We need a four-wheeled field test rover that carries our cameras and lidar outdoors and records data by day and by night. We'll build it ourselves for our own experiments, about ten a year. Sensor positions change between campaigns, so it has to come apart and be rearranged with hand tools. If someone opens the chassis, the sensors must go back to within 0.1 degrees.

It has to stay inside 800 x 800 x 950 mm and under 60 kg, since two of us lift it into a van. We add up to 10 kg of other instruments at the back. It should do at least 1.3 m/s, climb and hold 20 degrees fully loaded, get over a 60 mm kerb, clear 80 mm under the belly and turn round in a path 1.2 m wide. Two hours of work at an average of 200 W is enough, and it should charge without being opened. Expect rain, dust and dew. People will grab the top of the sensor frame, so allow for 100 N there on level ground. Anyone beside it, or the operator at a distance, must be able to stop it. With the power off it has to hold still, but we also need a way to push it.

The kit is already here: a front stereo camera (164 x 37 x 32 mm), two side ones (94 x 37 x 32), a 30 mm USB camera, a lidar (66 wide, 84 deep, 60 high), a 12 V, 50 W computer (150 x 90 x 66) and a cordless work light about 250 mm wide with a 1/4-20 thread in its foot. The stereo cameras should look out from at least 750 mm up. The lidar should tilt by hand from level to 25 degrees down.

## Design

**Loads from the field**

I size the wheels and drives at the brief's limits: 60 kg plus 10 kg of instruments is 687 N, or 172 N a wheel. For jolts I take three times that, 515 N. A tyre dragged sideways at a friction of 0.7 adds 120 N at the ground.

On 20 degrees the weight pulls back with 687 x sin 20 = 235 N. That is 235 x 0.165 / 4 = 9.7 N m a wheel on 330 mm tyres. Rolling resistance of 5% adds 1.4 N m.

**Turning in a 1.2 m path**

Steered front wheels at 35 degrees on a 460 mm wheelbase give a radius of 657 mm. With half the width added, the circle is at least 2.0 m across, which is too wide. So the wheels are fixed and the rover turns by driving its sides at different speeds. Its corners then stay within a circle of 1,049 mm, the diagonal of 790 x 690.

The tyres scrub in a turn. The moment is 0.7 x 687 x 0.23 = 111 N m, and four wheels at 298 mm from the middle need 93 N each, or 15.3 N m. A short wheelbase on a wide 596 mm track keeps this low, but 380 mm would let a hand on the sensor frame tip the rover. There are no springs: at walking pace the pneumatic 3.50-6 tyres do that work, and the sensors keep a steady height. The price is that a wheel can lift on uneven ground.

**One gearmotor at each wheel**

One motor a side with a chain would save two motors. Each would have to give 22 N m continuously, and the chains would need grease and tensioning inside a sealed hull, next to the electronics.

Four bought gearmotors fit instead. Each gives 0.48 N m at 3,000 rpm through 35:1 at 75%, so about 12.5 N m rated, with 24 N m peak. That covers the 11.1 N m of the slope, and turns on the spot, which need 17 N m with rolling resistance, draw briefly on the peak. Speed is 3,000 / 35 = 86 rpm, or 1.48 m/s. Opposite units end 24 mm apart in the middle of the hull.

A spring brake on each motor holds 0.4 x 35 = 14 N m at the wheel, against 9.7 needed.

**Keeping wheel shocks out of the gearboxes**

The wheel could sit straight on the gearbox's 14 mm shaft. Jolt and scrub together bend it with 515 x 0.027 + 120 x 0.165 = 34 N m even at a short overhang. That is 126 MPa before the key seat, and the gearbox bearings would carry it all.

So each wheel has its own C45 axle in two sealed 6004 bearings, 36 mm apart, in a turned aluminium housing. The outboard bearing sees about 1.5 kN. A jaw coupling rated at 30 N m passes only torque to the axle. Its 14 mm stub, taken as an 11 mm circle under the key seat, sees 92 MPa at 24 N m. A lip seal runs on the axle's collar, and an O-ring seals the housing's flange.

**A hull that seals and still opens**

A welded sheet tub would be light, but welding would pull the four bearing bores out of line. I bolt the hull together instead. Two 6061 side frames, 696 x 140 x 16 mm, are milled with both axle bores in the same piece. Pockets 13 mm deep leave a 3 mm web, and the metal stays full thickness for 94 mm at each axle.

Four 25 mm slotted rails join the frames. A 2 mm floor, 3 mm end panels and a 3 mm deck close the hull. A bent centre channel holds the battery low between the axles, supports the middle of the deck, and has open notches so that the motors lift out.

The deck sits on foam 3 mm thick, squeezed to 2 mm by spacers. Two dowels 464 mm apart, each with 0.2 mm play, put it back within 0.4 / 464 = 0.05 degrees about the vertical.

**A sensor frame that can be rearranged**

A welded tube mast would need new holes for every new layout. Slotted 30 x 30 profile lets the four cameras and the lidar slide after two screws each are loosened. Screwed through the top bar, the front camera would need new holes for each place, so it stands on a plate with slot nuts. The plate is 216 mm long, which keeps its screws clear of the 164 mm camera, and the heads of the camera's own screws run in the bar's slot. Two 480 mm posts carry a top bar for the three stereo cameras, and a crossbar for the small camera and the lidar. Two bent ears let the lidar tilt on a block, and screws in arc slots clamp it.

A 100 N hand on the top bar acts 495 mm above the posts' feet: 24.8 N m a post. Over half the profile's width that pulls 1.65 kN in the M8 foot screw, or 45 MPa. Milled stays behind the base rail lead the moment into the side frames, because the 3 mm deck alone would flex.

**Computer, light and electronics on the deck**

The computer stands on rubber mounts in a printed PA12 case. Removing 50 W at a 10 K rise takes 50 / (1.2 x 1005 x 10) = 4.1 litres of air a second. A filtered 60 mm fan draws air in above the tyres' tops; its flow through the two filter mats has to be checked. A bent aluminium box behind the case holds router, stop receiver, inertial unit and terminals. The work light stands on a printed pedestal and keeps its own battery.

**Power, stops and cables**

The battery is 25.6 V and 20 Ah. With a tenth kept back it gives 512 x 0.9 / 200 = 2.3 hours. A button on the back of the box and a radio stop each open a safety relay. That cuts the drive contactor, the drivers' enable and the brake supply, so the brakes close. A key switch frees the brakes for pushing. That takes battery power, or 24 V at the charge socket when the battery is flat.

Each motor's leads go to the driver in its side bay. Everything that the deck needs passes one sealed plug on the rear panel, so no lead goes through the deck plate. Branch fuses are changed from outside, behind a gasketed cover.

**Processes for ten a year**

No piece justifies a mould or a forming tool of its own. Frames, stays and brackets are milled, with corner radii for ordinary cutters. Sheet is laser cut and bent at a 2 mm inside radius. Profile is sawn and drilled. Axles, hubs and housings are turned. The case, lid, hoods and pedestal are printed in nylon powder, open on one side so that the powder comes out.

**Building and opening it**

Floor units and the centre channel go in first, then rails, frames and panels. Each gearmotor is lowered in and screwed to its frame, and the bearing unit enters from outside, so a bearing can be changed without touching the motor. The battery follows. The deck is built up on the bench with boxes and sensor frame, then set on its dowels. Wheels come last.

**Check against the brief**

- Size: met, 790 x 690 x 814 mm within 800 x 800 x 950.
- Mass: adding up the pieces gives about 52 kg, which is under 60; to be weighed.
- Instruments: met. 294 N between the channel's walls bends the deck with 14 N m; a 100 mm strip, less two nut holes, sees 116 MPa, where 6061-T6 yields at 240. Lengthwise the deck bridges the 72 mm motor notch in each wall: 147 N bends it there with 2.6 N m, or 35 MPa in a 50 mm strip.
- Speed: met, 1.48 m/s against 1.3.
- Slope: torque and brakes are enough, with the wheels sharing the load; grip to be tested.
- Kerb: to be tested. The front axle needs 343 x 0.127 = 44 N m, and its motors peak at 48. The rear axle carries the instruments and needs more, so the front wheels must pull as well.
- Belly: met, 90 mm under the screw heads against 80, which leaves 10 for the tyres' sag.
- Turning: met, 1,049 mm in a 1,200 mm path.
- Running time: met by calculation, 2.3 hours against two. Charging in place: met, through the rear panel's socket.
- Night: the 20 W light needs 40 Wh for two hours; its battery's capacity is to be checked.
- Hand on the frame: the foot screws carry it, and the joints round them are to be tested. Stability is met by calculation, even if the rover comes out at only 45 kg. About 4.4 kg of sensor frame, 242 mm ahead of the middle, then shifts its weight 24 mm forward. On a 380 mm wheelbase with 520 mm posts, a forward pull without instruments would tip it at 441 x 0.166 / 0.805 = 91 N. With 460 mm and 480 mm posts it stands 441 x 0.206 / 0.765 = 119 N, or 112 N at the cameras' tops. Pushed to the rear, the worst case is with the instruments on, and it stands 540 x 0.206 / 0.765 = 145 N.
- Rearranging with hand tools: met sideways for the lidar and all four cameras. The posts fix the stereo cameras' height; whether campaigns need others has to be asked.
- Camera height: met, 798 mm against 750. Lidar tilt: met, 30 degrees against 25, once its clamping screws are loosened with a hex key; to set it without tools, they must become thumb screws.
- Refitting the sensors: met about the vertical, 0.05 degrees against 0.1; tilt, which the spacers set, is to be tested.
- Stopping, holding and pushing: provided for; to be tested. But the only stop button faces rearward, where tall instruments hide it; others must be added within reach from the front and sides.
- Rain, dust and dew: to be tested.

Known trade-off: changing the battery means lifting the deck. Still open: the sealed hull sheds the drivers' heat mainly through the floor, so their temperature has to be worked out before release and then checked in a hot-day test.

design.py (build123d, millimetres) builds the pieces and their assembly, and ends with product, the parts list, where each made piece names the folder of its shop programs. Its other words: bodies: what moves as one, the first standing still; joins: how the copies of a body hold; joints: a tree, each at 0 in the pose drawn; holds_by: the pair that keeps a setting, or hand, or load; stops: copies that meet at the end of a range; couples: gears, screws, belts and cables; rolls: how it runs on the floor; cables: drawn only; order: each copy with the way it comes from, and how far; show: about six seconds of the product at work; along: threaded on before the wire is fixed; carries: the load of its use; yearly: how many are made in a year; spec: the ratings, loads, sizes and flows of such a product; drives: what moves each axis; tools: tool points with their payload; unit: two parts of one bought reducer or screw. Part 1 of 4:

FILE: design.py
"""Four-wheeled skid-steer field test rover with a sensor gantry. The front faces -y."""
import math

from build123d import *


# Sheet and screw holes
SHEET, PLATE, BEND_R = 2, 3, 2
PITCH = {3: 0.5, 4: 0.7, 5: 0.8, 6: 1.0, 8: 1.25}  # ISO 261 coarse
CLEAR = {3: 3.4, 4: 4.5, 5: 5.5, 6: 6.6, 8: 9}  # ISO 273 medium
CLINCH = {4: (5.4, 7.9, 2), 5: (6.4, 8.7, 2), 6: (8.7, 11, 4)}  # shank, body, height of a self-clinching nut
BLIND_NUT = {5: (8, 10, 7), 6: (11, 13, 8)}  # body, height, thread of a closed-end one
STANDOFF_D, STANDOFF_H = 4.2, 20
INSERT_D, INSERT_L = 5.6, 8  # the hole for an M4 heat-set insert, which is 6.3 over its knurl
LID_HOLE = 4.8  # ISO 273 coarse for M4, as lid and case are both printed
DOWEL_D, DOWEL_PLAY = 5, 0.2  # ISO 2338
LEAD_IN, PRINT_PLAY, BENT_PLAY = 0.5, 0.4, 0.3
EDGE_BREAK = 0.3  # milled round side frames, floor, deck, edge strip and the top bar's ends, too fine to draw
LARGE_WASHER = {5: (5.3, 15, 1.2), 6: (6.4, 18, 1.6)}  # ISO 7093
CONICAL_WASHER = {6: (6.4, 14, 1.5), 8: (8.4, 18, 2)}  # DIN 6796, pressed flat
BONDED_SEAL = {6: (6.7, 11, 1), 8: (8.7, 14, 1)}
TRIPOD, TRIPOD_PITCH, TRIPOD_DEPTH, TRIPOD_SCREW_L = 6.35, 1.27, 10, 12.7  # 1/4-20 UNC

# Wheels: 3.50-6 chevron tyres on 6 inch rims
WHEELBASE, TRACK, TYRE_D, TYRE_W = 460, 596, 330, 94
AXLE_Z = TYRE_D / 2
LUGS, LUG_H, LUG_SWEEP, TYRE_WALL, CROWN_R, FLANK_R = 14, 14, 28, 4.5, 75, 24
LUG_DROP, LUG_START, LUG_PHASE = 11, 6, (14, 14, 8, 8)
FLANK_RIBS, FLANK_RIB_R = (75, 128), 1  # angles round the flank
BEAD_R, RIM_R, RIM_W, RIM_T = 76.2, 86, 64, 1.5
RIM_PILOT, RIM_PCD = 36, 64

# Chassis
FRAME_W, FRAME_H, FRAME_T = 480, 140, 16
FRAME_L = 696
FRAME_IN, FRAME_MID = FRAME_W / 2 - FRAME_T, FRAME_W / 2 - FRAME_T / 2
FLOOR_TOP, FRAME_TOP = AXLE_Z - FRAME_H / 2, AXLE_Z + FRAME_H / 2
FLOOR_Z, FLOOR_LIP = FLOOR_TOP - SHEET, 4
GASKET_T, GASKET_GAP, GASKET_SPACER = 3, 2, 10
SPACER_HOLE = GASKET_SPACER - 0.4  # the foam grips its spacers, so that they stay in it
DECK_UNDER = FRAME_TOP + GASKET_GAP
DECK_Z = DECK_UNDER + PLATE
RAIL = 25
RAIL_Y, RAIL_RISE, RAIL_TAP = FRAME_L / 2 - RAIL / 2, FRAME_H / 2 - RAIL / 2, 17
PANEL_Y, PANEL_H, PANEL_EAR, PANEL_ROWS = 344, FRAME_H - 2 * RAIL, 82, 45
PANEL_IN = PANEL_Y - PLATE
EDGE_STRIP = (364, 28, 1.5)
NAME_PLATE, NAME_PLATE_RISE = (78, 30, 1), 7
POCKET_H, POCKET_DEPTH, POCKET_R, POCKETS = 122, 13, 9, ((4, 183), (277, 325))
NOTCH_R = 3.5
EDGE_SCREWS_Y, RAIL_SCREWS_X = (-310, -210, -150, -50, 50, 150, 210, 310), (-150, 150)
EDGE_TAP, DECK_DOWEL_L = 11, 14
DECK_DOWEL_DEPTH = DECK_DOWEL_L - GASKET_GAP - PLATE
PAYLOAD_X, PAYLOAD_Y, PAYLOAD_ROWS = (-150, -50, 50, 150), 240, 60  # M6 fixing points on the rear deck
FUSE_WINDOW, FUSE_COVER, FUSE_COVER_SCREWS = (104, 36), (136, 68), (72, 52)
CHANNEL_X, CHANNEL_POST, POST_COLUMNS = 97.5, (32, 16), 20
GROOVE_W, GROOVE_DEPTH, PLAY = 2.5, 6, 0.25
WINDOWS, MOTOR_NOTCH, MOTOR_NOTCH_Z = ((12, 116, 199, 228), (272, 310, 132, 204)), 72, 126  # cable windows: from, to, bottom, top

# Wheel drive: z runs outward along the axle from the side frame's inner face, y is up
BEARING_D, BEARING_OD, BEARING_W = 20, 42, 12  # 6004-2RS
BEARING_SEAT = BEARING_D + 0.01  # k6
BEARING_Z = (5, 41)
SEAT_END = BEARING_Z[1] + BEARING_W
SPACER_L = BEARING_Z[1] - BEARING_Z[0] - BEARING_W
INNER_SPACER = (BEARING_D + 0.2, 25)  # inside, outside
SEAL_D, SEAL_OD, SEAL_W = 25, 35, 7  # DIN 3760 A 25 x 35 x 7
HOUSING_PILOT, HOUSING_START, HOUSING_NOSE, HOUSING_END, HOUSING_LIP = 55, 4, 50, 62, 28
FLANGE_D, FLANGE_T, FLANGE_PCD = 84, 8, 70
HOUSING_FLANGE = 96
ORING_D, ORING_CORD, ORING_GROOVE, ORING_DEPTH = 82, 2, 2.7, 1.5  # round pilot and screws, squeezed by a quarter
MOUNT_L, MOUNT_FLANGE, MOUNT_WAIST, MOUNT_BORE = 58, 10, 56, 50
MOUNT_SPIGOT_L, MOUNT_WEB, MOUNT_WEB_BORE, MOUNT_SINK_D, MOUNT_SINK = 3, 3, 47, 10, 5.5
CIRCLIP_D, CIRCLIP_T, CIRCLIP_GROOVE = 19, 1.2, 1.3  # DIN 471 20 x 1.2
BORE_CLIP_D, BORE_CLIP_T, BORE_CLIP_GROOVE = 44.5, 1.75, 1.85  # DIN 472 42 x 1.75
STUB_D, STUB_Z, CENTRE_HOLE = 14, -4, 2.5
HUB_Z, HUB_END, HUB_D, HUB_BOLT_DEPTH = 64, 92, 82, 20
HUB_FACE = TRACK / 2 - FRAME_IN - RIM_T
HUB_WASHER = (30, 4)
HUB_KEY, STUB_KEY = (6, 22, 3.5), (5, 14, 3)  # DIN 6885 A: width, length, depth in the shaft
COUPLING_D, COUPLING_L, COUPLING_GAP, COUPLING_CORE, SET_SCREW_Z = 44, 18, 12, 22, 11
HUB_KEY_Z, STUB_KEY_Z = (HUB_Z + HUB_END) / 2, STUB_Z - COUPLING_L / 2
GEARBOX_D, GEARBOX_L, GEARBOX_FLANGE, GEAR_RATIO = 60, 56, (62, 6), 35
MOTOR_D, MOTOR_L, BRAKE_L, ENCODER_L, ROTOR_SHAFT = 57, 62, 24, 12, 8
LEAD_BOX_Z, LEAD_BOX_RISE, LEAD_PITCH = -86, 36, 11

# Gantry: 30 x 30 profile with 8 mm slots
PROFILE = 30
SLOTS = {PROFILE: (8.2, 2.2, 16.5, 5, 12, 6.8), RAIL: (6.2, 2, 12, 4.8, 10, 5)}  # mouth, lip, width, shoulder, core, bore
PROFILE_R, CORNER_HOLE, CORNER_INSET = 2, 4.2, 3.5
GANTRY_Y, BASE_RAIL_L, POST_L, POST_X, TOP_BAR_L, POST_TAP = -242, 490, 480, 214, 480, 22
CROSSBAR_L = 2 * POST_X - PROFILE
BASE_Z, POST_Z = DECK_Z + PROFILE / 2, DECK_Z + PROFILE
CROSSBAR_Z, TOP_BAR_Z = POST_Z + 380, POST_Z + POST_L + PROFILE / 2
LAMP_RAIL_L, LAMP_RAIL_X, LAMP_RAIL_SCREWS = 190, 10, 140
CLAMP_W, CLAMP_LEGS = 42, (58, 30)
GUSSET_L, GUSSET_W, GUSSET_WALL, GUSSET_CHEEK, GUSSET_TIP, GUSSET_R = 40, 25, 5, 3, 5, 4.5
GUSSET_H, FOOT_H, FOOT_X = 40, 30, 118
GUSSET_HOLE = PROFILE / 2
STAY_L, STAY_W, STAY_WALL, STAY_R = 90, 36, 6, 3.5
STAY_X, STAY_Y, STAY_COLUMNS, STAY_ROWS = (POST_X + FRAME_MID) / 2, GANTRY_Y + PROFILE / 2, FRAME_MID - POST_X, EDGE_SCREWS_Y[1:3]
STOP_PIN_L, STOP_PIN_Z = 26, CROSSBAR_Z - (SLOTS[PROFILE][4] + DOWEL_D) / 2  # under the crossbar's core

# Sensors
CAMERA_H, CAMERA_DEPTH, CAMERA_TAP = 32, 37, 7
FRONT_CAMERA, SIDE_CAMERA = (164, 120), (94, 50)  # width, baseline
FRONT_CAMERA_SHIFT, SIDE_CAMERA_X = 11, 207
FRONT_CAMERA_SCREWS, SIDE_CAMERA_SCREWS = (-25, 25), (-35, 35)
CAMERA_PLATE, CAMERA_PLATE_SCREWS = (66, 24, 84), (50, 0)  # along the bar, width of its arms, across the bar
FRONT_PLATE, FRONT_PLATE_SCREWS = (216, PROFILE), (192, 0)  # along the bar and across it; longer than the camera
PLUG_L = 32
SMALL_CAMERA = 30
LIDAR_W, LIDAR_H, LIDAR_BACK, LIDAR_NOSE, LIDAR_SLANT = 66, 60, 24, -48, 12
LIDAR_PIVOT_Y, LIDAR_PIVOT_Z, LIDAR_DROP, LIDAR_TILT = GANTRY_Y + 26, CROSSBAR_Z - 5, 10, 30
LIDAR_SCREWS = [(x, y) for x in (-20, 20) for y in (-26, 18)]
LIDAR_PLUG_Y, LIDAR_COVER_SCREW = 12, (-13, -17)
EAR_INSIDE, EAR_TOE, EAR_FRONT, EAR_TOP = 12, -40, -8, 17
BLOCK_W, BLOCK, BLOCK_LOW, BLOCK_CHAMFER, BLOCK_SCREWS = 58, 25, -7, 8, (-10, 10)
BLOCK_RELIEF = (1, 3)  # off its lower end edges, to clear the ears' bends
BLOCK_FACE = GANTRY_Y + PROFILE / 2 - LIDAR_PIVOT_Y
LOCK_R, LOCK_ANGLE, BLOCK_TAP, BLOCK_SINK, BLOCK_SINK_D = 14, 45, 9, 2, 11
LOCK = (LOCK_R * math.cos(math.radians(LOCK_ANGLE)), LOCK_R * math.sin(math.radians(LOCK_ANGLE)))

# Work light, about its pivot
LAMP_X, LAMP_Y, LAMP_Z, LAMP_TILT = 96, -175, 402, (-32, 90)  # the head turns freely in its stand, until it meets the computer case
LEDGE_X, LEDGE_W, LEDGE_REACH = -70, 30, 48  # on the case: the head's back rests on it when it shines straight up
LAMP_W, LAMP_TOP, LAMP_BOTTOM, LAMP_FRONT, LAMP_BACK, LAMP_WALL = 200, 63, -90, -40, 25, 3
LAMP_WINDOW, LAMP_WINDOW_Z, LAMP_RIBS, LAMP_RIB_PITCH = (122, 80), -21, 8, 11.5
LAMP_BOSS_R, LAMP_ARM, LAMP_FOOT, LAMP_BUTTON_D = 26, 20, -118, 17
LAMP_BASE_W, LAMP_BASE_T, LAMP_BASE_Y = 52, 12, 6
LAMP_LABEL = (64, 9)
PEDESTAL, PEDESTAL_Y = (210, 62), -165
PEDESTAL_TOP, PEDESTAL_EARS, PEDESTAL_EAR_T, TONGUE = 4, ((-40, 40), (40, 40)), 9, 6
PEDESTAL_H = LAMP_Z + LAMP_FOOT - DECK_Z

# Computer case and electronics box
CASE, CASE_X, CASE_Y, CASE_R, CASE_WALL, CASE_LID_T = (246, 120, 200), 57, -48, 16, 2.5, 5
CASE_STUD_AT, CASE_STUD_D = (-28, 415), 9
LID_CORNERS, LID_MIDDLES, LID_BOSS, LID_PAD, CASE_RIM, CASE_SKIRT = (226, 100), (0, 106), 13, 8, (8, 4), 10
CASE_FEET, BOBBINS, BOBBIN, BOBBIN_FOOT, DRAIN, DRAINS = (204, 40), (176, 72), 15, (17, 3), (10, 3), 180
COMPUTER, COMPUTER_PLATE, COMPUTER_SCREWS = (150, 90, 66), (196, 92), (120, 60)
FAN, FAN_T, GUARD_T, FAN_AT, OUTLET_AT, FAN_SCREWS, VENT_D = 60, 15, 1.5, (8, 155), (8, 55), (50, 50), 56
HOOD, HOOD_DEPTH, HOOD_TUBE, HOOD_SEAT, FILTER_T = 72, 30, (8.5, 12), 8, 6
PASSAGE, PASSAGE_X, PASSAGE_Z = (90, 20), 40, 390
COLLAR_T, COLLAR_W = 10, 9
MAST_AT, WHITE_PLUG_AT, ANTENNA_AT, ANTENNA_HOLE = (-15, -60), (69, -60), (-94, 122), 6.5
BOX_W, BOX_H, BOX_FRONT, BOX_BACK, BOX_LIP = 256, 190, 19, 179, 18
BOX_FOOT, BOX_FOOT_HOLE = 20, 11.5  # narrow enough for the shell to be tumbled
BOX_Z, LIP_GAP, LIP_SCREW_AT = DECK_Z + GASKET_GAP, 3, (-75, 421)
BOX_FLANGE, BOX_COVER = 18, 24
BOX_SCREWS = [(s * (BOX_W / 2 + BOX_FOOT_HOLE), y) for s in (-1, 1) for y in (32, 140)]
BOX_ROWS, BOX_FRONT_SCREW_Y = (24, 158), 30
BOX_DOOR, BOX_DOOR_Z, BOX_DOOR_SCREWS, BOX_DOOR_SEAL = (206, 140), 96, (228, 162), 21
OVAL, OVALS_Y, OVALS_Z = (28, 14), 58, (352, 313, 274)
GLAND_AT, FAKRA_AT, GLAND_HOLE = (56, 396), (86, 380), 16.2
FEED_AT, FEED_LEAD, FEED_PITCH, THIN_LEAD = (-100, 350), 4, 9, 3
DECK_LEAD, DECK_GLAND_AT, CLIP_AT, CLIP_TAB = 6, (52, 300), (200, 200), 11

# Bought electrics: size, place, screw pattern but for the converter
BATTERY, BATTERY_POSTS, PAD = (190, 240, 100), (55, 95), (60, 220, 2)
STRAP_PAD, STRAP_PAD_Y, STRAP_GAP = (56, 30, 6), 101, 4
BATTERY_VOLTS = 25.6
BATTERY_Z = FLOOR_TOP + SHEET + PAD[2]
STRAP_FOOT, STRAP_SCREWS = 22, (36, 270)
BAY_X = 161
DRIVER, DRIVER_SCREWS, DRIVER_STRIPS = (100, 90, 34), (60, 70), 26
CONTACTOR, CONTACTOR_AT, CONTACTOR_SCREWS, CONTACTOR_STUDS = (64, 42, 52), (-188, 84), (52, 0), 20
CHOPPER, CHOPPER_AT, CHOPPER_SCREWS = (110, 80, 36), (BAY_X, -97), (90, 50)
SAFETY_RELAY, SAFETY_RELAY_AT, SAFETY_RELAY_SCREWS = (90, 70, 24), (-BAY_X, -97), (70, 0)
BOARD, BOARD_R, BOARD_Y, BOARD_SCREWS, BOARD_HOLE = (100, 90, 1.6), 3, 98, (90, 80), 3.2
BOARD_Z = FLOOR_Z + STANDOFF_H
POWER_BOARD, POWER_STANDOFFS, POWER_BOARD_Y = (156, 80), ((144, 68), (48, 68)), PANEL_Y - STANDOFF_H  # it stands inside the rear panel
POWER_STUDS, POWER_STUD_RISE = {"switch": -56, "to contactor": -36, "from contactor": -4, "minus": 58}, 27
BRANCHES, FUSE_PITCH, POWER_PLUG_DROP = ("charge", "logic", "deck", "right", "chopper", "left"), 18, 22
POWER_PLUGS = {name: ((i - 2.5) * FUSE_PITCH, -POWER_PLUG_DROP) for i, name in enumerate(BRANCHES)}
CONTROL_PLUGS = {"supply": (-42, 24), "contactor": (-42, 5), "right": (-42, -16), "safety": (2, -37), "left": (31, -37), "restart": (-2, 37), "release": (11, 37), "deck": (29, 37)}
CONVERTER, CONVERTER_AT, CONVERTER_EARS, CONVERTER_ROWS = (50, 113, 136), (-106, -43.5), ((-32, -40), (-32, 40), (18, -65)), (86, 125)
ROUTER, ROUTER_AT, ROUTER_EARS = (110, 76, 30), (-50, 128), ((-62, 0), (62, 0))
RECEIVER, RECEIVER_AT, RECEIVER_EARS = (70, 46, 26), (66, 145), ((-42, 0), (42, 0))
IMU, IMU_AT, IMU_EARS = (44, 36, 18), (60, 90), ((-29, 0), (29, 0))
TERMINALS, TERMINALS_AT, TERMINALS_EARS = (76, 24, 20), (62, 52), ((-45, 0), (45, 0))
UNIT_TAP, FUSE_H, LUG_T, HOLDER_T, HOLDER_REACH, STUD_NUT_H = 9, 14, 1.5, 3, 38, 6.8
STOP_Z, STOP_HOLE = 392, 22.3  # IEC 60947-5-1 panel hole
SWITCH_X, SWITCH_BODY, SWITCH_HOLE, SWITCH_SCREWS, SWITCH_SEAL = -150, (52, 46), 23, (40, 0), (2, 1.6)  # its gasket: free, squeezed
FITTINGS = {"restart": (135, 0), "charge": (-203, 20), "vent": (-203, -20), "release": (167, 0), "deck": (CLIP_AT[0], 0)}  # on the rear panel: x, and height over the axles

LOW, HIGH = (Align.CENTER, Align.CENTER, Align.MIN), (Align.CENTER, Align.CENTER, Align.MAX)
UP, DOWN, FRONT, REAR, LEFT, RIGHT = (0, 0, 1), (0, 0, -1), (0, -1, 0), (0, 1, 0), (-1, 0, 0), (1, 0, 0)
SIDES = (-1, 1)


def grid(spacing, at=(0, 0)):
    """The corners of a screw pattern; two spots if one spacing is 0."""
    return sorted({(at[0] + i * spacing[0] / 2, at[1] + j * spacing[1] / 2) for i in SIDES for j in SIDES})


def bolt_circle(d):
    return grid((d * math.sqrt(0.5), d * math.sqrt(0.5)))


def polar(r, angle):
    return r * math.cos(math.radians(angle)), r * math.sin(math.radians(angle))


def holes(face, spots, d, depth):
    """Holes that go down from a plane."""
    with Locations(*[face.location * Pos(*spot) for spot in spots]):
        Cylinder(d / 2, depth, align=HIGH, mode=Mode.SUBTRACT)


def tapped(face, spots, size, depth):
    """Blind tapped holes, drilled three pitches deeper than the thread."""
    holes(face, spots, size, depth)
    holes(face, spots, size - PITCH[size], depth + 3 * PITCH[size])


def rod(d, z0, z1, at=(0, 0), mode=Mode.ADD):
    with Locations((*at, z0)):
        Cylinder(d / 2, z1 - z0, align=LOW, mode=mode)


def block(x0, x1, y0, y1, z0, z1, mode=Mode.ADD):
    with Locations(((x0 + x1) / 2, (y0 + y1) / 2, z0)):
        Box(abs(x1 - x0), abs(y1 - y0), z1 - z0, align=LOW, mode=mode)


def outline(corners, plane=Plane.XZ, radius=0):
    with BuildSketch(plane) as sketch:
        with BuildLine():
            Polyline(*corners, close=True)
        make_face()
        if radius:
            fillet(sketch.vertices(), radius)
    return sketch.sketch


def rounded(plane, width, height, radius, at=(0, 0)):
    with BuildSketch(plane) as sketch:
        with Locations(at):
            RectangleRounded(width, height, radius)
    return sketch.sketch


def slot(plane, length, width, at=(0, 0), rotation=0):
    with BuildSketch(plane) as sketch:
        with Locations(at):
            SlotOverall(length, width, rotation=rotation)
    return sketch.sketch


def arc_slot(plane, radius, start, end, width):
    """About the plane's origin, between the angles of its end centres."""
    with BuildSketch(plane) as sketch:
        with BuildLine():
            for r in (radius - width / 2, radius + width / 2):
                CenterArc((0, 0), r, start, end - start)
            CenterArc(polar(radius, start), width / 2, start + 180, 180)
            CenterArc(polar(radius, end), width / 2, end, 180)
        make_face()
    return sketch.sketch


def strip(plane, corners, thickness=SHEET, radius=BEND_R):
    """The section of a bent sheet, from the corners of its middle line."""
    with BuildSketch(plane) as sketch:
        with BuildLine():
            FilletPolyline(*corners, radius=radius + thickness / 2)
        trace(line_width=thickness)
    return sketch.sketch


def facing(way, origin=(0, 0, 0), x=None):
    return Plane(origin=origin, z_dir=way, x_dir=x or (REAR if way[0] else RIGHT))


def side_plane(x):
    """Across x, with y and z as its coordinates."""
    return Plane.YZ.offset(x)


def front_plane(y):
    """Across y, with x and z as its coordinates; it looks forward."""
    return Plane.XZ.offset(-y)


# ---------------------------------------------------------------- chassis

EDGE_SCREWS = [(s * FRAME_MID, y) for s in SIDES for y in EDGE_SCREWS_Y]
FRONT_RAIL_SCREWS, REAR_RAIL_SCREWS = ([(x, s * RAIL_Y) for x in RAIL_SCREWS_X] for s in SIDES)
RAIL_SCREWS = FRONT_RAIL_SCREWS + REAR_RAIL_SCREWS
DECK_REAR_SCREWS = REAR_RAIL_SCREWS + [(0, RAIL_Y)]  # the middle one keeps the deck's free rear edge down on its gasket
DECK_RAIL_SCREWS = FRONT_RAIL_SCREWS + DECK_REAR_SCREWS
PANEL_SCREWS = grid((2 * FRAME_MID, PANEL_ROWS)) + [p for s in SIDES for p in grid((POST_COLUMNS, PANEL_ROWS), (s * CHANNEL_X, 0))]
FLOOR_UNIT_SCREWS = [p for s in SIDES for p in grid(DRIVER_SCREWS, (s * BAY_X, 0))] + grid(CONTACTOR_SCREWS, CONTACTOR_AT) + grid(CHOPPER_SCREWS, CHOPPER_AT) + grid(SAFETY_RELAY_SCREWS, SAFETY_RELAY_AT)
DECK_UNITS = ((CONVERTER_AT, CONVERTER_EARS), (ROUTER_AT, ROUTER_EARS), (RECEIVER_AT, RECEIVER_EARS), (IMU_AT, IMU_EARS), (TERMINALS_AT, TERMINALS_EARS), (CLIP_AT, [(-CLIP_TAB, 0)]))
DECK_UNIT_SCREWS = [(u + x, v + y) for (u, v), spots in DECK_UNITS for x, y in spots]
STANDOFFS = grid(BOARD_SCREWS, (BAY_X, BOARD_Y))
POWER_BOARD_SCREWS = [spot for spacing in POWER_STANDOFFS for spot in grid(spacing)]
STAY_FRAME_SCREWS, STAY_DECK_SCREWS = ([(s * x, y) for s in SIDES for y in STAY_ROWS] for x in (FRAME_MID, POST_X))
DECK_DOWELS, MOUNT_SCREWS = grid((2 * FRAME_MID, 0)), grid((FLANGE_PCD, 0))
PAYLOAD_NUTS = [spot for x in PAYLOAD_X for spot in grid((0, PAYLOAD_ROWS), (x, PAYLOAD_Y))]
CASE_FOOT_SCREWS = grid(CASE_FEET, (CASE_X, CASE_Y))
FOOT_SCREWS = grid((2 * FOOT_X, 0), (0, GANTRY_Y - PROFILE / 2 - GUSSET_HOLE))
LAMP_RAIL_SPOTS = grid((LAMP_RAIL_SCREWS, 0), (LAMP_RAIL_X, GANTRY_Y + PROFILE))
PEDESTAL_SCREWS = [(LAMP_X + x, PEDESTAL_Y + y) for x, y in PEDESTAL_EARS]
FRAME_POCKETS = [(s * (a + b) / 2, b - a) for s in SIDES for a, b in POCKETS]


def make_side_frame():
    """x along the rover, y up, the pocketed inner face at z = 0."""
    with BuildPart() as frame:
        with BuildSketch():
            Rectangle(FRAME_L, FRAME_H)
            with Locations(*[(s * (PANEL_IN + 10), 0) for s in SIDES]):
                RectangleRounded(20, PANEL_H, NOTCH_R, mode=Mode.SUBTRACT)
        extrude(amount=-FRAME_T)
        for x, length in FRAME_POCKETS:
            extrude(rounded(Plane.XY, length, POCKET_H, POCKET_R, (x, 0)), -POCKET_DEPTH, mode=Mode.SUBTRACT)
        for x, _ in grid((WHEELBASE, 0)):
            holes(Plane.XY, [(x, 0)], HOUSING_PILOT, FRAME_T)
            holes(Plane.XY, [(x + u, v) for u, v in bolt_circle(FLANGE_PCD)], CLEAR[6], FRAME_T)
            holes(Plane.XY, [(x + u, v) for u, v in MOUNT_SCREWS], CLEAR[5], FRAME_T)
            holes(Plane.XY.offset(MOUNT_SINK - FRAME_T), [(x + u, v) for u, v in MOUNT_SCREWS], MOUNT_SINK_D, MOUNT_SINK)
            with Locations((x, 0, -FRAME_T)):
                Cone(HOUSING_PILOT / 2 + 1, HOUSING_PILOT / 2, 1, align=LOW, mode=Mode.SUBTRACT)
        holes(Plane.XY, grid((2 * RAIL_Y, 2 * RAIL_RISE)), CLEAR[6], FRAME_T)
        for s in SIDES:
            tapped(facing((0, s, 0), (0, s * FRAME_H / 2, -FRAME_T / 2)), [(x, 0) for x in EDGE_SCREWS_Y], 5, EDGE_TAP)
            holes(facing((s, 0, 0), (s * PANEL_IN, 0, -FRAME_T / 2)), grid((PANEL_ROWS, 0)), 5, PANEL_IN - POCKETS[1][1] + 1)
        holes(facing(REAR, (0, FRAME_H / 2, -FRAME_T / 2)), [(0, 0)], DOWEL_D, DECK_DOWEL_DEPTH)
    return frame.part


def profile_corners(size):
    """The outline of a slotted profile: x, y and the corner's radius."""
    mouth, lip, width, shoulder, core, _ = SLOTS[size]
    top = size / 2
    half = [(mouth / 2, top), (mouth / 2, top - lip), (width / 2, top - lip), (width / 2, top - shoulder), (width / 2 - (top - shoulder - core / 2), core / 2)]
    side = [(top, top, PROFILE_R)] + [(x, y, 0) for x, y in half] + [(-x, y, 0) for x, y in reversed(half)]
    return [(x * c - y * s, x * s + y * c, r) for c, s in ((1, 0), (0, 1), (-1, 0), (0, -1)) for x, y, r in side]


def profile_bores(size):
    corners = grid((size - 2 * CORNER_INSET, size - 2 * CORNER_INSET)) if size == PROFILE else []
    return [((0, 0), SLOTS[size][5])] + [(spot, CORNER_HOLE) for spot in corners]


def profile(size, length):
    """The section at the -x end of a bar that is centred on the origin."""
    with BuildSketch(side_plane(-length / 2)) as sketch:
        Polygon(*[(x, y) for x, y, _ in profile_corners(size)], align=None)
        fillet([v for v in sketch.vertices() if min(abs(v.X), abs(v.Y)) > size / 2 - 0.01], PROFILE_R)
        for spot, d in profile_bores(size):
            with Locations(spot):
                Circle(d / 2, mode=Mode.SUBTRACT)
    return sketch.sketch


def make_cross_rail():
    with BuildPart() as rail:
        extrude(profile(RAIL, 2 * FRAME_IN), 2 * FRAME_IN)
        for s in SIDES:
            holes(facing((s, 0, 0), (s * FRAME_IN, 0, 0)), [(0, 0)], 6, RAIL_TAP)
    return rail.part


def panel_blank():
    with BuildSketch() as sketch:
        RectangleRounded(FRAME_W, PANEL_EAR, 1)
        RectangleRounded(2 * (FRAME_IN - PLAY), PANEL_H - 2 * PLAY, 1)
        with Locations(*PANEL_SCREWS):
            Circle(CLEAR[5] / 2, mode=Mode.SUBTRACT)
    return sketch.sketch


def make_front_panel():
    with BuildPart() as panel:
        extrude(panel_blank(), PLATE)
    return panel.part


def make_rear_panel():
    """It carries the power board behind a window for its fuses, the main switch and the round fittings"""
    with BuildPart() as panel:
        extrude(panel_blank(), PLATE)
        extrude(rounded(Plane.XY, *FUSE_WINDOW, 4), PLATE, mode=Mode.SUBTRACT)
        face = Plane.XY.offset(PLATE)
        holes(face, grid(FUSE_COVER_SCREWS), CLINCH[5][0], PLATE)
        holes(face, POWER_BOARD_SCREWS, STANDOFF_D, PLATE)
        holes(face, [(-SWITCH_X, 0)], SWITCH_HOLE, PLATE)
        holes(face, grid(SWITCH_SCREWS, (-SWITCH_X, 0)), CLEAR[4], PLATE)
        holes(face, [(-x, z) for x, z in FITTINGS.values()], GLAND_HOLE, PLATE)
    return panel.part


def make_fuse_cover():
    """On the rear panel"""
    with BuildPart() as cover:
        extrude(rounded(Plane.XY, *FUSE_COVER, 8), PLATE)
        holes(Plane.XY.offset(PLATE), grid(FUSE_COVER_SCREWS), CLEAR[5], PLATE)
    return cover.part


def foam_frame(outside, window, screws):
    """Closed-cell EPDM, squeezed by a third down to the spacers in its holes."""
    with BuildPart() as gasket:
        extrude(rounded(Plane.XY, *outside, 8), GASKET_T)
        extrude(rounded(Plane.XY, *window, 4), GASKET_T, mode=Mode.SUBTRACT)
        holes(Plane.XY.offset(GASKET_T), screws, SPACER_HOLE, GASKET_T)
    return gasket.part


def make_fuse_gasket():
    """Self-adhesive, on the fuse cover"""
    return foam_frame(FUSE_COVER, FUSE_WINDOW, grid(FUSE_COVER_SCREWS))


def make_switch_gasket():
    """Between the main switch and the panel, squeezed by a fifth"""
    with BuildPart() as gasket:
        extrude(rounded(Plane.XY, *SWITCH_BODY, 6), -SWITCH_SEAL[0])
        holes(Plane.XY, [(0, 0)], SWITCH_HOLE, SWITCH_SEAL[0])
        holes(Plane.XY, grid(SWITCH_SCREWS), CLEAR[4], SWITCH_SEAL[0])
    return gasket.part


def make_name_plate():
    with BuildPart() as plate:
        extrude(rounded(Plane.XY, *NAME_PLATE[:2], 5), NAME_PLATE[2])
    return plate.part


def make_channel_post():
    """Behind a panel: its groove takes the end of the centre channel's wall"""
    width, depth = CHANNEL_POST
    with BuildPart() as post:
        Box(width, PANEL_H - 2 * PLAY, depth, align=HIGH)
        Box(GROOVE_W, PANEL_H, GROOVE_DEPTH, align=HIGH, mode=Mode.SUBTRACT)
        holes(Plane.XY, grid((POST_COLUMNS, PANEL_ROWS)), 5, depth)
    return post.part


def make_centre_channel():
    """The backbone and battery tray; its walls carry the middle of the deck, and the motors lift out of their notches"""
    half, height = PANEL_IN - CHANNEL_POST[1] + GROOVE_DEPTH - PLAY, DECK_UNDER - FLOOR_TOP
    body = FRAME_L / 2 - RAIL - 1
    with BuildPart() as channel:
        extrude(strip(Plane.XZ, [(-CHANNEL_X, height), (-CHANNEL_X, SHEET / 2), (CHANNEL_X, SHEET / 2), (CHANNEL_X, height)]), body, both=True)
        for s in SIDES:
            block(s * CHANNEL_X - SHEET / 2, s * CHANNEL_X + SHEET / 2, -half, half, RAIL + 1, FRAME_H - RAIL - 1)
        for s in SIDES:
            for a, b, low, high in WINDOWS:
                extrude(rounded(Plane.YZ, b - a, high - low, 6, (s * (a + b) / 2, (low + high) / 2 - FLOOR_TOP)), FRAME_IN, both=True, mode=Mode.SUBTRACT)
            extrude(rounded(Plane.YZ, MOTOR_NOTCH, FRAME_H, 8, (s * WHEELBASE / 2, MOTOR_NOTCH_Z - FLOOR_TOP + FRAME_H / 2)), FRAME_IN, both=True, mode=Mode.SUBTRACT)
            extrude(rounded(Plane.XY, 150, 110, 12, (0, s * 210)), SHEET, mode=Mode.SUBTRACT)
        holes(Plane.XY.offset(SHEET), grid(STRAP_SCREWS), CLEAR[5], SHEET)
    return channel.part


def make_floor_plate():
    with BuildPart() as floor:
        extrude(rounded(Plane.XY, FRAME_W, FRAME_L + 2 * FLOOR_LIP, 4), SHEET)
        face = Plane.XY.offset(SHEET)
        holes(face, EDGE_SCREWS + RAIL_SCREWS, CLEAR[5], SHEET)
        holes(face, FLOOR_UNIT_SCREWS, CLEAR[4], SHEET)
        holes(face, grid(STRAP_SCREWS), CLINCH[5][0], SHEET)
        holes(face, STANDOFFS, STANDOFF_D, SHEET)
    return floor.part


def make_deck_plate():
    """No lead passes it. Two dowels put it back in the same place, so that the sensors keep their calibration."""
    with BuildPart() as deck:
        extrude(rounded(Plane.XY, FRAME_W, FRAME_L, 2), PLATE)
        face = Plane.XY.offset(PLATE)
        holes(face, EDGE_SCREWS + DECK_RAIL_SCREWS, CLEAR[5], PLATE)
        holes(face, grid((2 * POST_X, 0), (0, GANTRY_Y)), CLEAR[8], PLATE)
        holes(face, LAMP_RAIL_SPOTS, CLEAR[6], PLATE)
        for spots, size in ((FOOT_SCREWS + PAYLOAD_NUTS, 6), (BOX_SCREWS + PEDESTAL_SCREWS + CASE_FOOT_SCREWS + STAY_DECK_SCREWS, 5), (grid(BOBBINS, (CASE_X, CASE_Y)) + DECK_UNIT_SCREWS, 4)):
            holes(face, spots, CLINCH[size][0], PLATE)
        holes(face, DECK_DOWELS[:1], DOWEL_D + DOWEL_PLAY, PLATE)
        extrude(slot(Plane.XY, DOWEL_D + 2, DOWEL_D + DOWEL_PLAY, DECK_DOWELS[1]), PLATE, mode=Mode.SUBTRACT)
    return deck.part


def make_edge_strip():
    """Along the deck's front edge."""
    length, width, thickness = EDGE_STRIP
    with BuildPart() as part:
        extrude(rounded(Plane.XY, length, width, 2, (0, (width - FRAME_L) / 2)), thickness)
        holes(Plane.XY.offset(thickness), FRONT_RAIL_SCREWS, CLEAR[5], thickness)
    return part.part


def make_deck_gasket():
    """Closed-cell EPDM, squeezed by a third down to the spacers in its holes"""
    with BuildPart() as gasket:
        with BuildSketch():
            RectangleRounded(FRAME_W, FRAME_L, 2)
            RectangleRounded(2 * FRAME_IN, FRAME_L - 2 * RAIL, 4, mode=Mode.SUBTRACT)
            with Locations(*EDGE_SCREWS, *DECK_RAIL_SCREWS):
                Circle(SPACER_HOLE / 2, mode=Mode.SUBTRACT)
            with Locations(*DECK_DOWELS):
                Circle(DOWEL_D / 2, mode=Mode.SUBTRACT)
        extrude(amount=GASKET_T)
    return gasket.part


def make_battery_strap():
    """A hat over the battery, which it presses down through a foam pad at each end"""
    leg, top = BATTERY[1] / 2 + 1 + SHEET / 2, BATTERY[2] + PAD[2] + STRAP_GAP + SHEET / 2
    half = [(leg, top), (leg, SHEET / 2), (leg + STRAP_FOOT, SHEET / 2)]
    with BuildPart() as strap:
        extrude(strip(Plane.YZ, [(-y, z) for y, z in reversed(half)] + half), PAD[0] / 2, both=True)
        holes(Plane.XY.offset(SHEET), grid(STRAP_SCREWS), CLEAR[5], SHEET)
    return strap.part


def make_battery_pad():
    """Self-adhesive, under the battery"""
    with BuildPart() as pad:
        extrude(rounded(Plane.XY, *PAD[:2], 4), PAD[2])
    return pad.part


def make_strap_pad():
    """Self-adhesive, squeezed by a third"""
    with BuildPart() as pad:
        extrude(rounded(Plane.XY, *STRAP_PAD[:2], 4), STRAP_PAD[2])
    return pad.part


# ---------------------------------------------------------------- wheel drive

C = LEAD_IN
FLANGE_TOP, SEAL_END = FRAME_T + FLANGE_T, SEAT_END + SEAL_W + 0.5
HOUSING_OUTSIDE = [(HOUSING_PILOT / 2 - 1, HOUSING_START), (HOUSING_PILOT / 2 - 0.02, HOUSING_START + 2), (HOUSING_PILOT / 2 - 0.02, FRAME_T), (HOUSING_FLANGE / 2 - C, FRAME_T), (HOUSING_FLANGE / 2, FRAME_T + C), (HOUSING_FLANGE / 2, FLANGE_TOP - C)]
HOUSING_NOSE_SIDE = [(HOUSING_NOSE / 2 - 2, HOUSING_END), (HOUSING_NOSE / 2, HOUSING_END - 2), (HOUSING_NOSE / 2, FLANGE_TOP), (HOUSING_FLANGE / 2 - C, FLANGE_TOP), (HOUSING_FLANGE / 2, FLANGE_TOP - C)]
HOUSING_INSIDE = [(BEARING_OD / 2 + C, HOUSING_START), (BEARING_OD / 2, HOUSING_START + C), (BEARING_OD / 2, SEAT_END), (SEAL_OD / 2 + C, SEAT_END), (SEAL_OD / 2, SEAT_END + C), (SEAL_OD / 2, SEAL_END), (HOUSING_LIP / 2, SEAL_END), (HOUSING_LIP / 2, HOUSING_END)]
MOUNT_OUTSIDE = [(FLANGE_D / 2 - C, -MOUNT_L), (FLANGE_D / 2, -MOUNT_L + C), (FLANGE_D / 2, -C)]
MOUNT_SPIGOT = [(HOUSING_PILOT / 2 - 1, MOUNT_SPIGOT_L), (HOUSING_PILOT / 2 - 0.02, MOUNT_SPIGOT_L - 1), (HOUSING_PILOT / 2 - 0.02, 0), (FLANGE_D / 2 - C, 0), (FLANGE_D / 2, -C)]
MOUNT_INSIDE = [(MOUNT_BORE / 2 + C, -MOUNT_L), (MOUNT_BORE / 2, -MOUNT_L + C), (MOUNT_BORE / 2, -MOUNT_WEB), (MOUNT_WEB_BORE / 2, -MOUNT_WEB), (MOUNT_WEB_BORE / 2, MOUNT_SPIGOT_L)]
AXLE_START, AXLE_END = STUB_Z - COUPLING_L, HUB_END - 0.5
AXLE_INBOARD = [(STUB_D / 2 - C, AXLE_START), (STUB_D / 2 - 0.01, AXLE_START + C), (STUB_D / 2 - 0.01, STUB_Z), (BEARING_D / 2 - 1, STUB_Z), (BEARING_SEAT / 2, STUB_Z + 2), (BEARING_SEAT / 2, SEAT_END), (SEAL_D / 2 - C, SEAT_END), (SEAL_D / 2, SEAT_END + 1), (SEAL_D / 2, HUB_Z - C)]
AXLE_OUTBOARD = [(BEARING_D / 2 - C, AXLE_END), (BEARING_D / 2 - 0.01, AXLE_END - C), (BEARING_D / 2 - 0.01, HUB_Z), (SEAL_D / 2 - C, HUB_Z), (SEAL_D / 2, HUB_Z - C)]
HUB_OUTSIDE = [(RIM_PILOT / 2 - 1, HUB_END), (RIM_PILOT / 2 - 0.05, HUB_END - 1), (RIM_PILOT / 2 - 0.05, HUB_FACE), (HUB_D / 2 - C, HUB_FACE), (HUB_D / 2, HUB_FACE - C), (HUB_D / 2, HUB_Z)]
HUB_INSIDE = [(BEARING_D / 2 + C, HUB_END), (BEARING_D / 2, HUB_END - C), (BEARING_D / 2, HUB_Z + C), (BEARING_D / 2 + C, HUB_Z)]
HUB_KEYWAY_TOP = BEARING_D / 2 + 2.8  # DIN 6885, 6 x 6


def tube_outline(inside, outside, length):
    a, b, c = inside / 2, outside / 2, LEAD_IN
    return [(a + c, 0), (b - c, 0), (b, c), (b, length - c), (b - c, length), (a + c, length), (a, length - c), (a, c)]


def groove(d, z0, z1):
    return outline([(d / 2, z0), (d, z0), (d, z1), (d / 2, z1)])


def key_seat(key, shaft, z):
    return slot(facing(REAR, (0, shaft / 2 - key[2], z)), key[1], key[0], rotation=90)


def make_bearing_housing():
    """The outboard bearing lies between the shoulder and a retaining ring; the inboard one is free to slide in the bore."""
    with BuildPart() as housing:
        revolve(outline(HOUSING_OUTSIDE[:-1] + HOUSING_NOSE_SIDE[::-1] + HOUSING_INSIDE[::-1]), Axis.Z)
        rod(BORE_CLIP_D, BEARING_Z[1] - BORE_CLIP_GROOVE, BEARING_Z[1], mode=Mode.SUBTRACT)
        with BuildSketch(Plane.XY.offset(FRAME_T)):
            Circle(ORING_D / 2 + ORING_GROOVE)
            Circle(ORING_D / 2, mode=Mode.SUBTRACT)
        extrude(amount=ORING_DEPTH, mode=Mode.SUBTRACT)
        holes(Plane.XY.offset(FLANGE_TOP), bolt_circle(FLANGE_PCD), CLEAR[6], FLANGE_T)
    return housing.part


def make_motor_mount():
    """Piloted in the side frame's bore, clear of the housing, and held there by two screws of its own; the gearbox is piloted in its other end."""
    with BuildPart() as mount:
        revolve(outline(MOUNT_OUTSIDE[:-1] + MOUNT_SPIGOT[::-1] + MOUNT_INSIDE[::-1]), Axis.Z)
        revolve(groove(MOUNT_WAIST, MOUNT_FLANGE - MOUNT_L, -MOUNT_FLANGE), Axis.Z, mode=Mode.SUBTRACT)
        holes(Plane.XY, bolt_circle(FLANGE_PCD), 6, MOUNT_FLANGE)
        holes(Plane.XY.offset(MOUNT_FLANGE - MOUNT_L), bolt_circle(FLANGE_PCD), 5, MOUNT_FLANGE)
        holes(Plane.XY, MOUNT_SCREWS, 5, MOUNT_FLANGE)
    return mount.part


def make_inner_spacer():
    with BuildPart() as spacer:
        revolve(outline(tube_outline(*INNER_SPACER, SPACER_L)), Axis.Z)
    return spacer.part


def make_axle():
    with BuildPart() as axle:
        revolve(outline([(0, AXLE_START + CENTRE_HOLE), (CENTRE_HOLE * math.tan(math.radians(30)), AXLE_START)] + AXLE_INBOARD[:-1] + AXLE_OUTBOARD[::-1] + [(0, AXLE_END)]), Axis.Z)
        revolve(groove(CIRCLIP_D, BEARING_Z[0] - CIRCLIP_GROOVE, BEARING_Z[0]), Axis.Z, mode=Mode.SUBTRACT)
        extrude(key_seat(HUB_KEY, BEARING_D, HUB_KEY_Z), HUB_KEY[0], mode=Mode.SUBTRACT)
        extrude(key_seat(STUB_KEY, STUB_D, STUB_KEY_Z), STUB_KEY[0], mode=Mode.SUBTRACT)
        tapped(Plane.XY.offset(AXLE_END), [(0, 0)], 8, HUB_BOLT_DEPTH)
    return axle.part


def make_hub():
    with BuildPart() as hub:
        revolve(outline(HUB_OUTSIDE + HUB_INSIDE[::-1]), Axis.Z)
        block(-HUB_KEY[0] / 2, HUB_KEY[0] / 2, 0, HUB_KEYWAY_TOP, HUB_Z, HUB_END, Mode.SUBTRACT)
        holes(Plane.XY.offset(HUB_FACE), bolt_circle(RIM_PCD), 8, HUB_FACE - HUB_Z)
    return hub.part


def make_hub_washer():
    with BuildPart() as washer:
        revolve(outline(tube_outline(CLEAR[8], *HUB_WASHER)), Axis.Z)
    return washer.part


def make_ring(inside, outside, width):
    """A bearing's ring, a washer."""
    with BuildPart() as ring:
        rod(outside, 0, width)
        rod(inside, 0, width, mode=Mode.SUBTRACT)
    return ring.part


def make_bearing_ring(inside, outside):
    with BuildPart() as ring:
        revolve(outline(tube_outline(inside, outside, BEARING_W)), Axis.Z)
    return ring.part


def make_lip_seal():
    a, b = SEAL_D / 2, (SEAL_OD + 0.2) / 2  # its rubber jacket is oversize, DIN 3760
    with BuildPart() as seal:
        revolve(outline([(b, 0), (b, SEAL_W - C), (b - C, SEAL_W), (a + 0.6, SEAL_W), (a + 0.6, 3.5), (a - 0.1, 2), (a + 0.8, 0.5), (a + 2, 0.5), (a + 2, SEAL_W - 1.5), (b - 1.5, SEAL_W - 1.5), (b - 1.5, 0)]), Axis.Z)
    return seal.part


def make_o_ring():
    with BuildPart() as ring:
        Torus((ORING_D + ORING_CORD) / 2, ORING_CORD / 2)
    return ring.part


def make_retaining_ring():
    with BuildPart() as ring:
        with BuildSketch():
            with Locations((0, 0.5)):
                Circle(CIRCLIP_D / 2 + 2.1)
            with Locations((0, -CIRCLIP_D / 2 - 1.5)):
                RectangleRounded(10, 5, 1.5)
            Circle(CIRCLIP_D / 2, mode=Mode.SUBTRACT)
            Rectangle(1.5, CIRCLIP_D, align=(Align.CENTER, Align.MAX), mode=Mode.SUBTRACT)
        extrude(amount=CIRCLIP_T)
    return ring.part


def make_housing_ring():
    r = BORE_CLIP_D / 2
    with BuildPart() as ring:
        with BuildSketch():
            Circle(r)
            with Locations((0, -1)):
                Circle(r - 3.1, mode=Mode.SUBTRACT)
            with Locations((0, 4.2 - r)):
                RectangleRounded(16, 5, 1.5)
            Rectangle(6, BORE_CLIP_D, align=(Align.CENTER, Align.MAX), mode=Mode.SUBTRACT)
        extrude(amount=BORE_CLIP_T)
    return ring.part


def make_key(key, shaft):
    with BuildPart() as part:
        extrude(key_seat(key, shaft, 0), key[0])
    return part.part


def jaws(plane, angles, width):
    """Sectors between the coupling's core and its rim."""
    with BuildSketch(plane) as sketch:
        for a in angles:
            Polygon((0, 0), polar(COUPLING_D, a - width / 2), polar(COUPLING_D, a + width / 2), align=None)
        Circle(COUPLING_D / 2, mode=Mode.INTERSECT)
        Circle(COUPLING_CORE / 2, mode=Mode.SUBTRACT)
    return sketch.sketch


def make_coupling_hub():
    with BuildPart() as hub:
        rod(COUPLING_D, 0, COUPLING_L)
        rod(STUB_D, 0, COUPLING_L, mode=Mode.SUBTRACT)
        chamfer(hub.faces().sort_by(Axis.Z)[0].edges(), LEAD_IN)
        extrude(jaws(Plane.XY.offset(COUPLING_L), range(0, 360, 120), 30), COUPLING_GAP - 1)
        block(-STUB_KEY[0] / 2, STUB_KEY[0] / 2, 0, STUB_D / 2 + 2.3, 0, COUPLING_L, Mode.SUBTRACT)
        holes(facing(REAR, (0, COUPLING_D / 2, SET_SCREW_Z)), [(0, 0)], 5, COUPLING_D / 2)
    return hub.part


def make_spider():
    with BuildPart() as spider:
        rod(COUPLING_CORE + 0.02, 0, COUPLING_GAP - 1)
        extrude(jaws(Plane.XY, range(30, 360, 60), 30), COUPLING_GAP - 1)
        rod(STUB_D + 2, 0, COUPLING_GAP, mode=Mode.SUBTRACT)
    return spider.part


# The gearmotor's parts stand about its mounting face.
MOTOR_END = -GEARBOX_L - MOTOR_L
BRAKE_END = MOTOR_END - BRAKE_L
MOTOR_HUB_Z = STUB_Z - 2 * COUPLING_L - COUPLING_GAP


def make_gearbox_case():
    side, thick = GEARBOX_FLANGE
    with BuildPart() as case:
        with BuildSketch():
            Rectangle(side, side)
            Circle(FLANGE_D / 2 - 1, mode=Mode.INTERSECT)
        extrude(amount=-thick)
        rod(GEARBOX_D, -GEARBOX_L, 0)
        revolve(outline([(0, 0), (MOUNT_BORE / 2 - 0.02, 0), (MOUNT_BORE / 2 - 0.02, 3 - C), (MOUNT_BORE / 2 - C, 3), (0, 3)]), Axis.Z)
        rod(32, -16, 3, mode=Mode.SUBTRACT)  # output bearings
        rod(52, -GEARBOX_L, -16, mode=Mode.SUBTRACT)  # ring gear, its teeth left out
        holes(Plane.XY, bolt_circle(FLANGE_PCD), CLEAR[5], thick)
    return case.part


def make_gearbox_carrier():
    shoulder = MOUNT_L + MOTOR_HUB_Z
    with BuildPart() as carrier:
        rod(STUB_D - 0.02, 0, shoulder + COUPLING_L)
        extrude(key_seat(STUB_KEY, STUB_D, shoulder + COUPLING_L / 2), STUB_KEY[0])
        rod(STUB_D + 6, 0, shoulder)
        rod(31.94, -17, 2)
        rod(48, -22, -16.1)
        for angle in (90, 210, 330):
            rod(6, -53, -22, polar(16, angle))
            rod(19, -35, -23, polar(16, angle))  # planets of two stages
            rod(19, -52, -40, polar(16, angle))
    return carrier.part


def make_sun_pinion():
    with BuildPart() as pinion:
        rod(12.6, -GEARBOX_L + 1, -24)
        rod(ROTOR_SHAFT, -GEARBOX_L + 1, -38, mode=Mode.SUBTRACT)
    return pinion.part

def make_motor_stator():
    with BuildPart() as stator:
        rod(MOTOR_D, MOTOR_END, -GEARBOX_L)
        rod(31, MOTOR_END + 6, -GEARBOX_L - 6, mode=Mode.SUBTRACT)
        for z in (MOTOR_END + 6, -GEARBOX_L - 13):
            rod(MOTOR_D - 5, z, z + 7, mode=Mode.SUBTRACT)  # room of the end windings
        rod(ROTOR_SHAFT + 0.06, MOTOR_END, -GEARBOX_L, mode=Mode.SUBTRACT)
        block(-18, 18, MOTOR_D / 2 - 7, LEAD_BOX_RISE + 7, LEAD_BOX_Z - 24, LEAD_BOX_Z - 4)
        for i in (-1, 0, 1):
            rod(10, LEAD_BOX_Z - 4, LEAD_BOX_Z, (i * LEAD_PITCH, LEAD_BOX_RISE))  # plugs of phases, encoder and brake
    return stator.part


def make_motor_rotor():
    with BuildPart() as rotor:
        rod(ROTOR_SHAFT, BRAKE_END - 2, -38)
        rod(30, MOTOR_END + 13, -GEARBOX_L - 13)
        rod(12, MOTOR_END + 6.1, -GEARBOX_L - 6.1)
    return rotor.part


def make_brake_body():
    with BuildPart() as brake:
        rod(MOTOR_D - 1, BRAKE_END, MOTOR_END)
        rod(46, MOTOR_END - 4.4, MOTOR_END, mode=Mode.SUBTRACT)
        rod(16, BRAKE_END, MOTOR_END, mode=Mode.SUBTRACT)
        revolve(rounded(Plane.XZ, 8, 11, 1, (17, BRAKE_END + 9)), Axis.Z, mode=Mode.SUBTRACT)  # room of the coil
    return brake.part


def make_brake_disc():
    with BuildPart() as disc:
        rod(44, MOTOR_END - 4.2, MOTOR_END - 0.2)
        rod(14, MOTOR_END - 12, MOTOR_END - 1)
        rod(ROTOR_SHAFT, BRAKE_END, MOTOR_END, mode=Mode.SUBTRACT)
    return disc.part


def make_encoder():
    with BuildPart() as encoder:
        rod(42, BRAKE_END - ENCODER_L, BRAKE_END)
        chamfer(encoder.edges().sort_by(Axis.Z)[0], 2)
        rod(36, BRAKE_END - 8, BRAKE_END, mode=Mode.SUBTRACT)
        block(-3, 3, -3, 3, BRAKE_END - 8, BRAKE_END - 6.5)
    return encoder.part


def make_encoder_magnet():
    with BuildPart() as magnet:
        rod(ROTOR_SHAFT, BRAKE_END - 5, BRAKE_END - 2)
    return magnet.part


# ---------------------------------------------------------------- wheel

CROWN = Vector(TYRE_D / 2 - LUG_H - CROWN_R, 0)
SHOULDER = math.degrees(math.asin((TYRE_W / 2 - FLANK_R) / (CROWN_R - FLANK_R)))
FLANK = CROWN + Vector(polar(CROWN_R - FLANK_R, SHOULDER))


def carcass(inset, bead):
    """The tyre's section, inset from its outside, down to the radius bead."""
    near, far = ([Vector(p.X, s * p.Y) for p in (FLANK + Vector(polar(FLANK_R - inset, a)) for a in (SHOULDER, 90, 146))] for s in SIDES)
    heel = min(far[-1].Y, RIM_W / 2) - inset / 2
    with BuildSketch(Plane.XZ) as sketch:
        with BuildLine():
            ThreePointArc(near[0], CROWN + Vector(CROWN_R - inset, 0), far[0])
            ThreePointArc(*near)
            ThreePointArc(*far)
            Polyline(near[-1], (bead, -heel), (bead, heel), far[-1])
        make_face()
    return sketch.sketch


def lug(side):
    """One bar of the chevron, from the shoulder to just past the middle: its sections across the tread."""
    r, w = TYRE_D / 2, TYRE_W / 2
    rows = ((w - 4, 0, r - LUG_DROP, r - 38), (w / 2, 0.3 * LUG_SWEEP, r - 2, r - 30), (-5, LUG_SWEEP, r, r - 20))  # across, along, top, root
    with BuildPart() as bar:
        loft([outline([polar(radius, math.degrees((along + half) / r)) for radius, half in ((root, -12), (top, -5), (top, 5), (root, 12))], Plane.XY.offset(side * z)) for z, along, top, root in rows], ruled=True)
    return bar.part


def make_tyre():
    with BuildPart() as tyre:
        revolve(carcass(0, BEAD_R), Axis.Z)
        for side in SIDES:
            with PolarLocations(0, LUGS, start_angle=(1 - side) * 90 / LUGS + LUG_START):
                add(lug(side))
            for angle in FLANK_RIBS:
                rib = FLANK + Vector(polar(FLANK_R - 0.2, angle))
                with Locations((0, 0, side * rib.Y)):
                    Torus(rib.X, FLANK_RIB_R)
        revolve(carcass(TYRE_WALL, BEAD_R - 1), Axis.Z, mode=Mode.SUBTRACT)
    return tyre.part


def make_inner_tube():
    """It lies against the tyre"""
    with BuildPart() as tube:
        revolve(carcass(TYRE_WALL + 0.1, BEAD_R + 0.1), Axis.Z)
        revolve(carcass(TYRE_WALL + 1.3, BEAD_R + 1.3), Axis.Z, mode=Mode.SUBTRACT)
    return tube.part


def make_rim():
    """Two pressed halves, back to back."""
    seat, edge = BEAD_R - RIM_T / 2, RIM_W / 2 + RIM_T / 2
    half = [(RIM_PILOT / 2, RIM_T / 2), (56, RIM_T / 2), (63, 14), (seat, 18), (seat, edge), (RIM_R - 3, edge), (RIM_R, edge + 5)]
    with BuildPart() as rim:
        for s in SIDES:
            revolve(strip(Plane.XZ, [(r, s * z) for r, z in half], RIM_T, 3), Axis.Z)
        holes(Plane.XY.offset(RIM_T), bolt_circle(RIM_PCD), CLEAR[8], 2 * RIM_T)
        with Locations(facing((0, -0.6, 0.8), (0, 68, 15.5), RIGHT)):
            Cylinder(4, 22, align=LOW)  # valve
    return rim.part


# ---------------------------------------------------------------- gantry


def make_base_rail():
    with BuildPart() as rail:
        extrude(profile(PROFILE, BASE_RAIL_L), BASE_RAIL_L)
        holes(Plane.XY.offset(PROFILE / 2), grid((2 * POST_X, 0)), CLEAR[8], PROFILE)
    return rail.part


def make_lamp_rail():
    with BuildPart() as rail:
        extrude(profile(PROFILE, LAMP_RAIL_L), LAMP_RAIL_L)
    return rail.part


def make_post():
    with BuildPart() as post:
        extrude(profile(PROFILE, POST_L), POST_L)
        holes(facing(LEFT, (-POST_L / 2, 0, 0)), [(0, 0)], 8, POST_TAP)
        holes(Plane.XY.offset(PROFILE / 2), [(STOP_PIN_Z - POST_Z - POST_L / 2, 0)], DOWEL_D, PROFILE)
    return post.part


def make_crossbar():
    with BuildPart() as bar:
        extrude(profile(PROFILE, CROSSBAR_L), CROSSBAR_L)
    return bar.part


def make_top_bar():
    with BuildPart() as bar:
        extrude(profile(PROFILE, TOP_BAR_L), TOP_BAR_L)
    return bar.part


def make_gusset(height=GUSSET_H):
    """One leg lies along x, the other stands along z; two cheeks stiffen them."""
    with BuildPart() as gusset:
        extrude(outline([(0, 0), (GUSSET_L, 0), (GUSSET_L, GUSSET_TIP), (GUSSET_TIP, height), (0, height)]), GUSSET_W / 2, both=True)
        extrude(rounded(Plane.XY.offset(GUSSET_WALL), 2 * GUSSET_L, GUSSET_W - 2 * GUSSET_CHEEK, GUSSET_R, (GUSSET_L + GUSSET_WALL, 0)), height, mode=Mode.SUBTRACT)
        holes(Plane.XY.offset(GUSSET_WALL), [(GUSSET_HOLE, 0)], CLEAR[6], GUSSET_WALL)
        holes(side_plane(GUSSET_WALL), [(0, GUSSET_HOLE)], CLEAR[6], GUSSET_WALL)
    return gusset.part


def make_foot_bracket():
    return make_gusset(FOOT_H)


def stay_outline():
    return [(0, 0), (STAY_L, 0), (STAY_L, STAY_WALL), (STAY_WALL, PROFILE), (0, PROFILE)]


def make_gantry_stay():
    """Behind the base rail at each post: it leads the gantry's moment past the deck into the side frame"""
    with BuildPart() as stay:
        extrude(outline(stay_outline(), Plane.YZ), STAY_W / 2, both=True)
        for s in SIDES:
            pocket = rounded(side_plane(s * STAY_WALL / 2), 2 * STAY_L, 2 * PROFILE, STAY_R, (STAY_WALL + STAY_L, STAY_WALL + PROFILE))
            extrude(pocket, s * STAY_W, mode=Mode.SUBTRACT)
        holes(front_plane(0), grid((STAY_COLUMNS, 0), (0, PROFILE / 2)), CLEAR[6], STAY_WALL)
        holes(Plane.XY.offset(STAY_WALL), [spot for y in STAY_ROWS for spot in grid((STAY_COLUMNS, 0), (0, y - STAY_Y))], CLEAR[5], STAY_WALL)
    return stay.part


def make_camera_plate():
    """On the top bar; its arms stand out in front and behind, where the side camera's screws are reached from below"""
    along, width, across = CAMERA_PLATE
    with BuildPart() as plate:
        extrude(rounded(Plane.XY, along, width, 3), SHEET)
        extrude(rounded(Plane.XY, width, across, 3), SHEET)
        holes(Plane.XY.offset(SHEET), grid(CAMERA_PLATE_SCREWS), CLEAR[6], SHEET)
        holes(Plane.XY.offset(SHEET), [(0, y) for y in SIDE_CAMERA_SCREWS], CLEAR[4], SHEET)
    return plate.part


def make_front_camera_plate():
    """On the top bar; the heads of the camera's screws run in the bar's slot, and the plate's own screws stand beside the camera"""
    with BuildPart() as plate:
        extrude(rounded(Plane.XY, *FRONT_PLATE, 3), SHEET)
        holes(Plane.XY.offset(SHEET), grid(FRONT_PLATE_SCREWS), CLEAR[6], SHEET)
        holes(Plane.XY.offset(SHEET), [(x, 0) for x in FRONT_CAMERA_SCREWS], CLEAR[4], SHEET)
    return plate.part


def make_rail_clamp():
    """Over the base rail's front top edge, which is its origin."""
    with BuildPart() as clamp:
        extrude(strip(Plane.YZ, [(-SHEET / 2, 1 - CLAMP_LEGS[1]), (-SHEET / 2, SHEET / 2), (CLAMP_LEGS[0], SHEET / 2)]), CLAMP_W / 2, both=True)
        holes(front_plane(-SHEET), [(0, -PROFILE / 2)], CLEAR[6], SHEET)
        holes(Plane.XY.offset(SHEET), [(0, 1.5 * PROFILE)], CLEAR[6], SHEET)
    return clamp.part
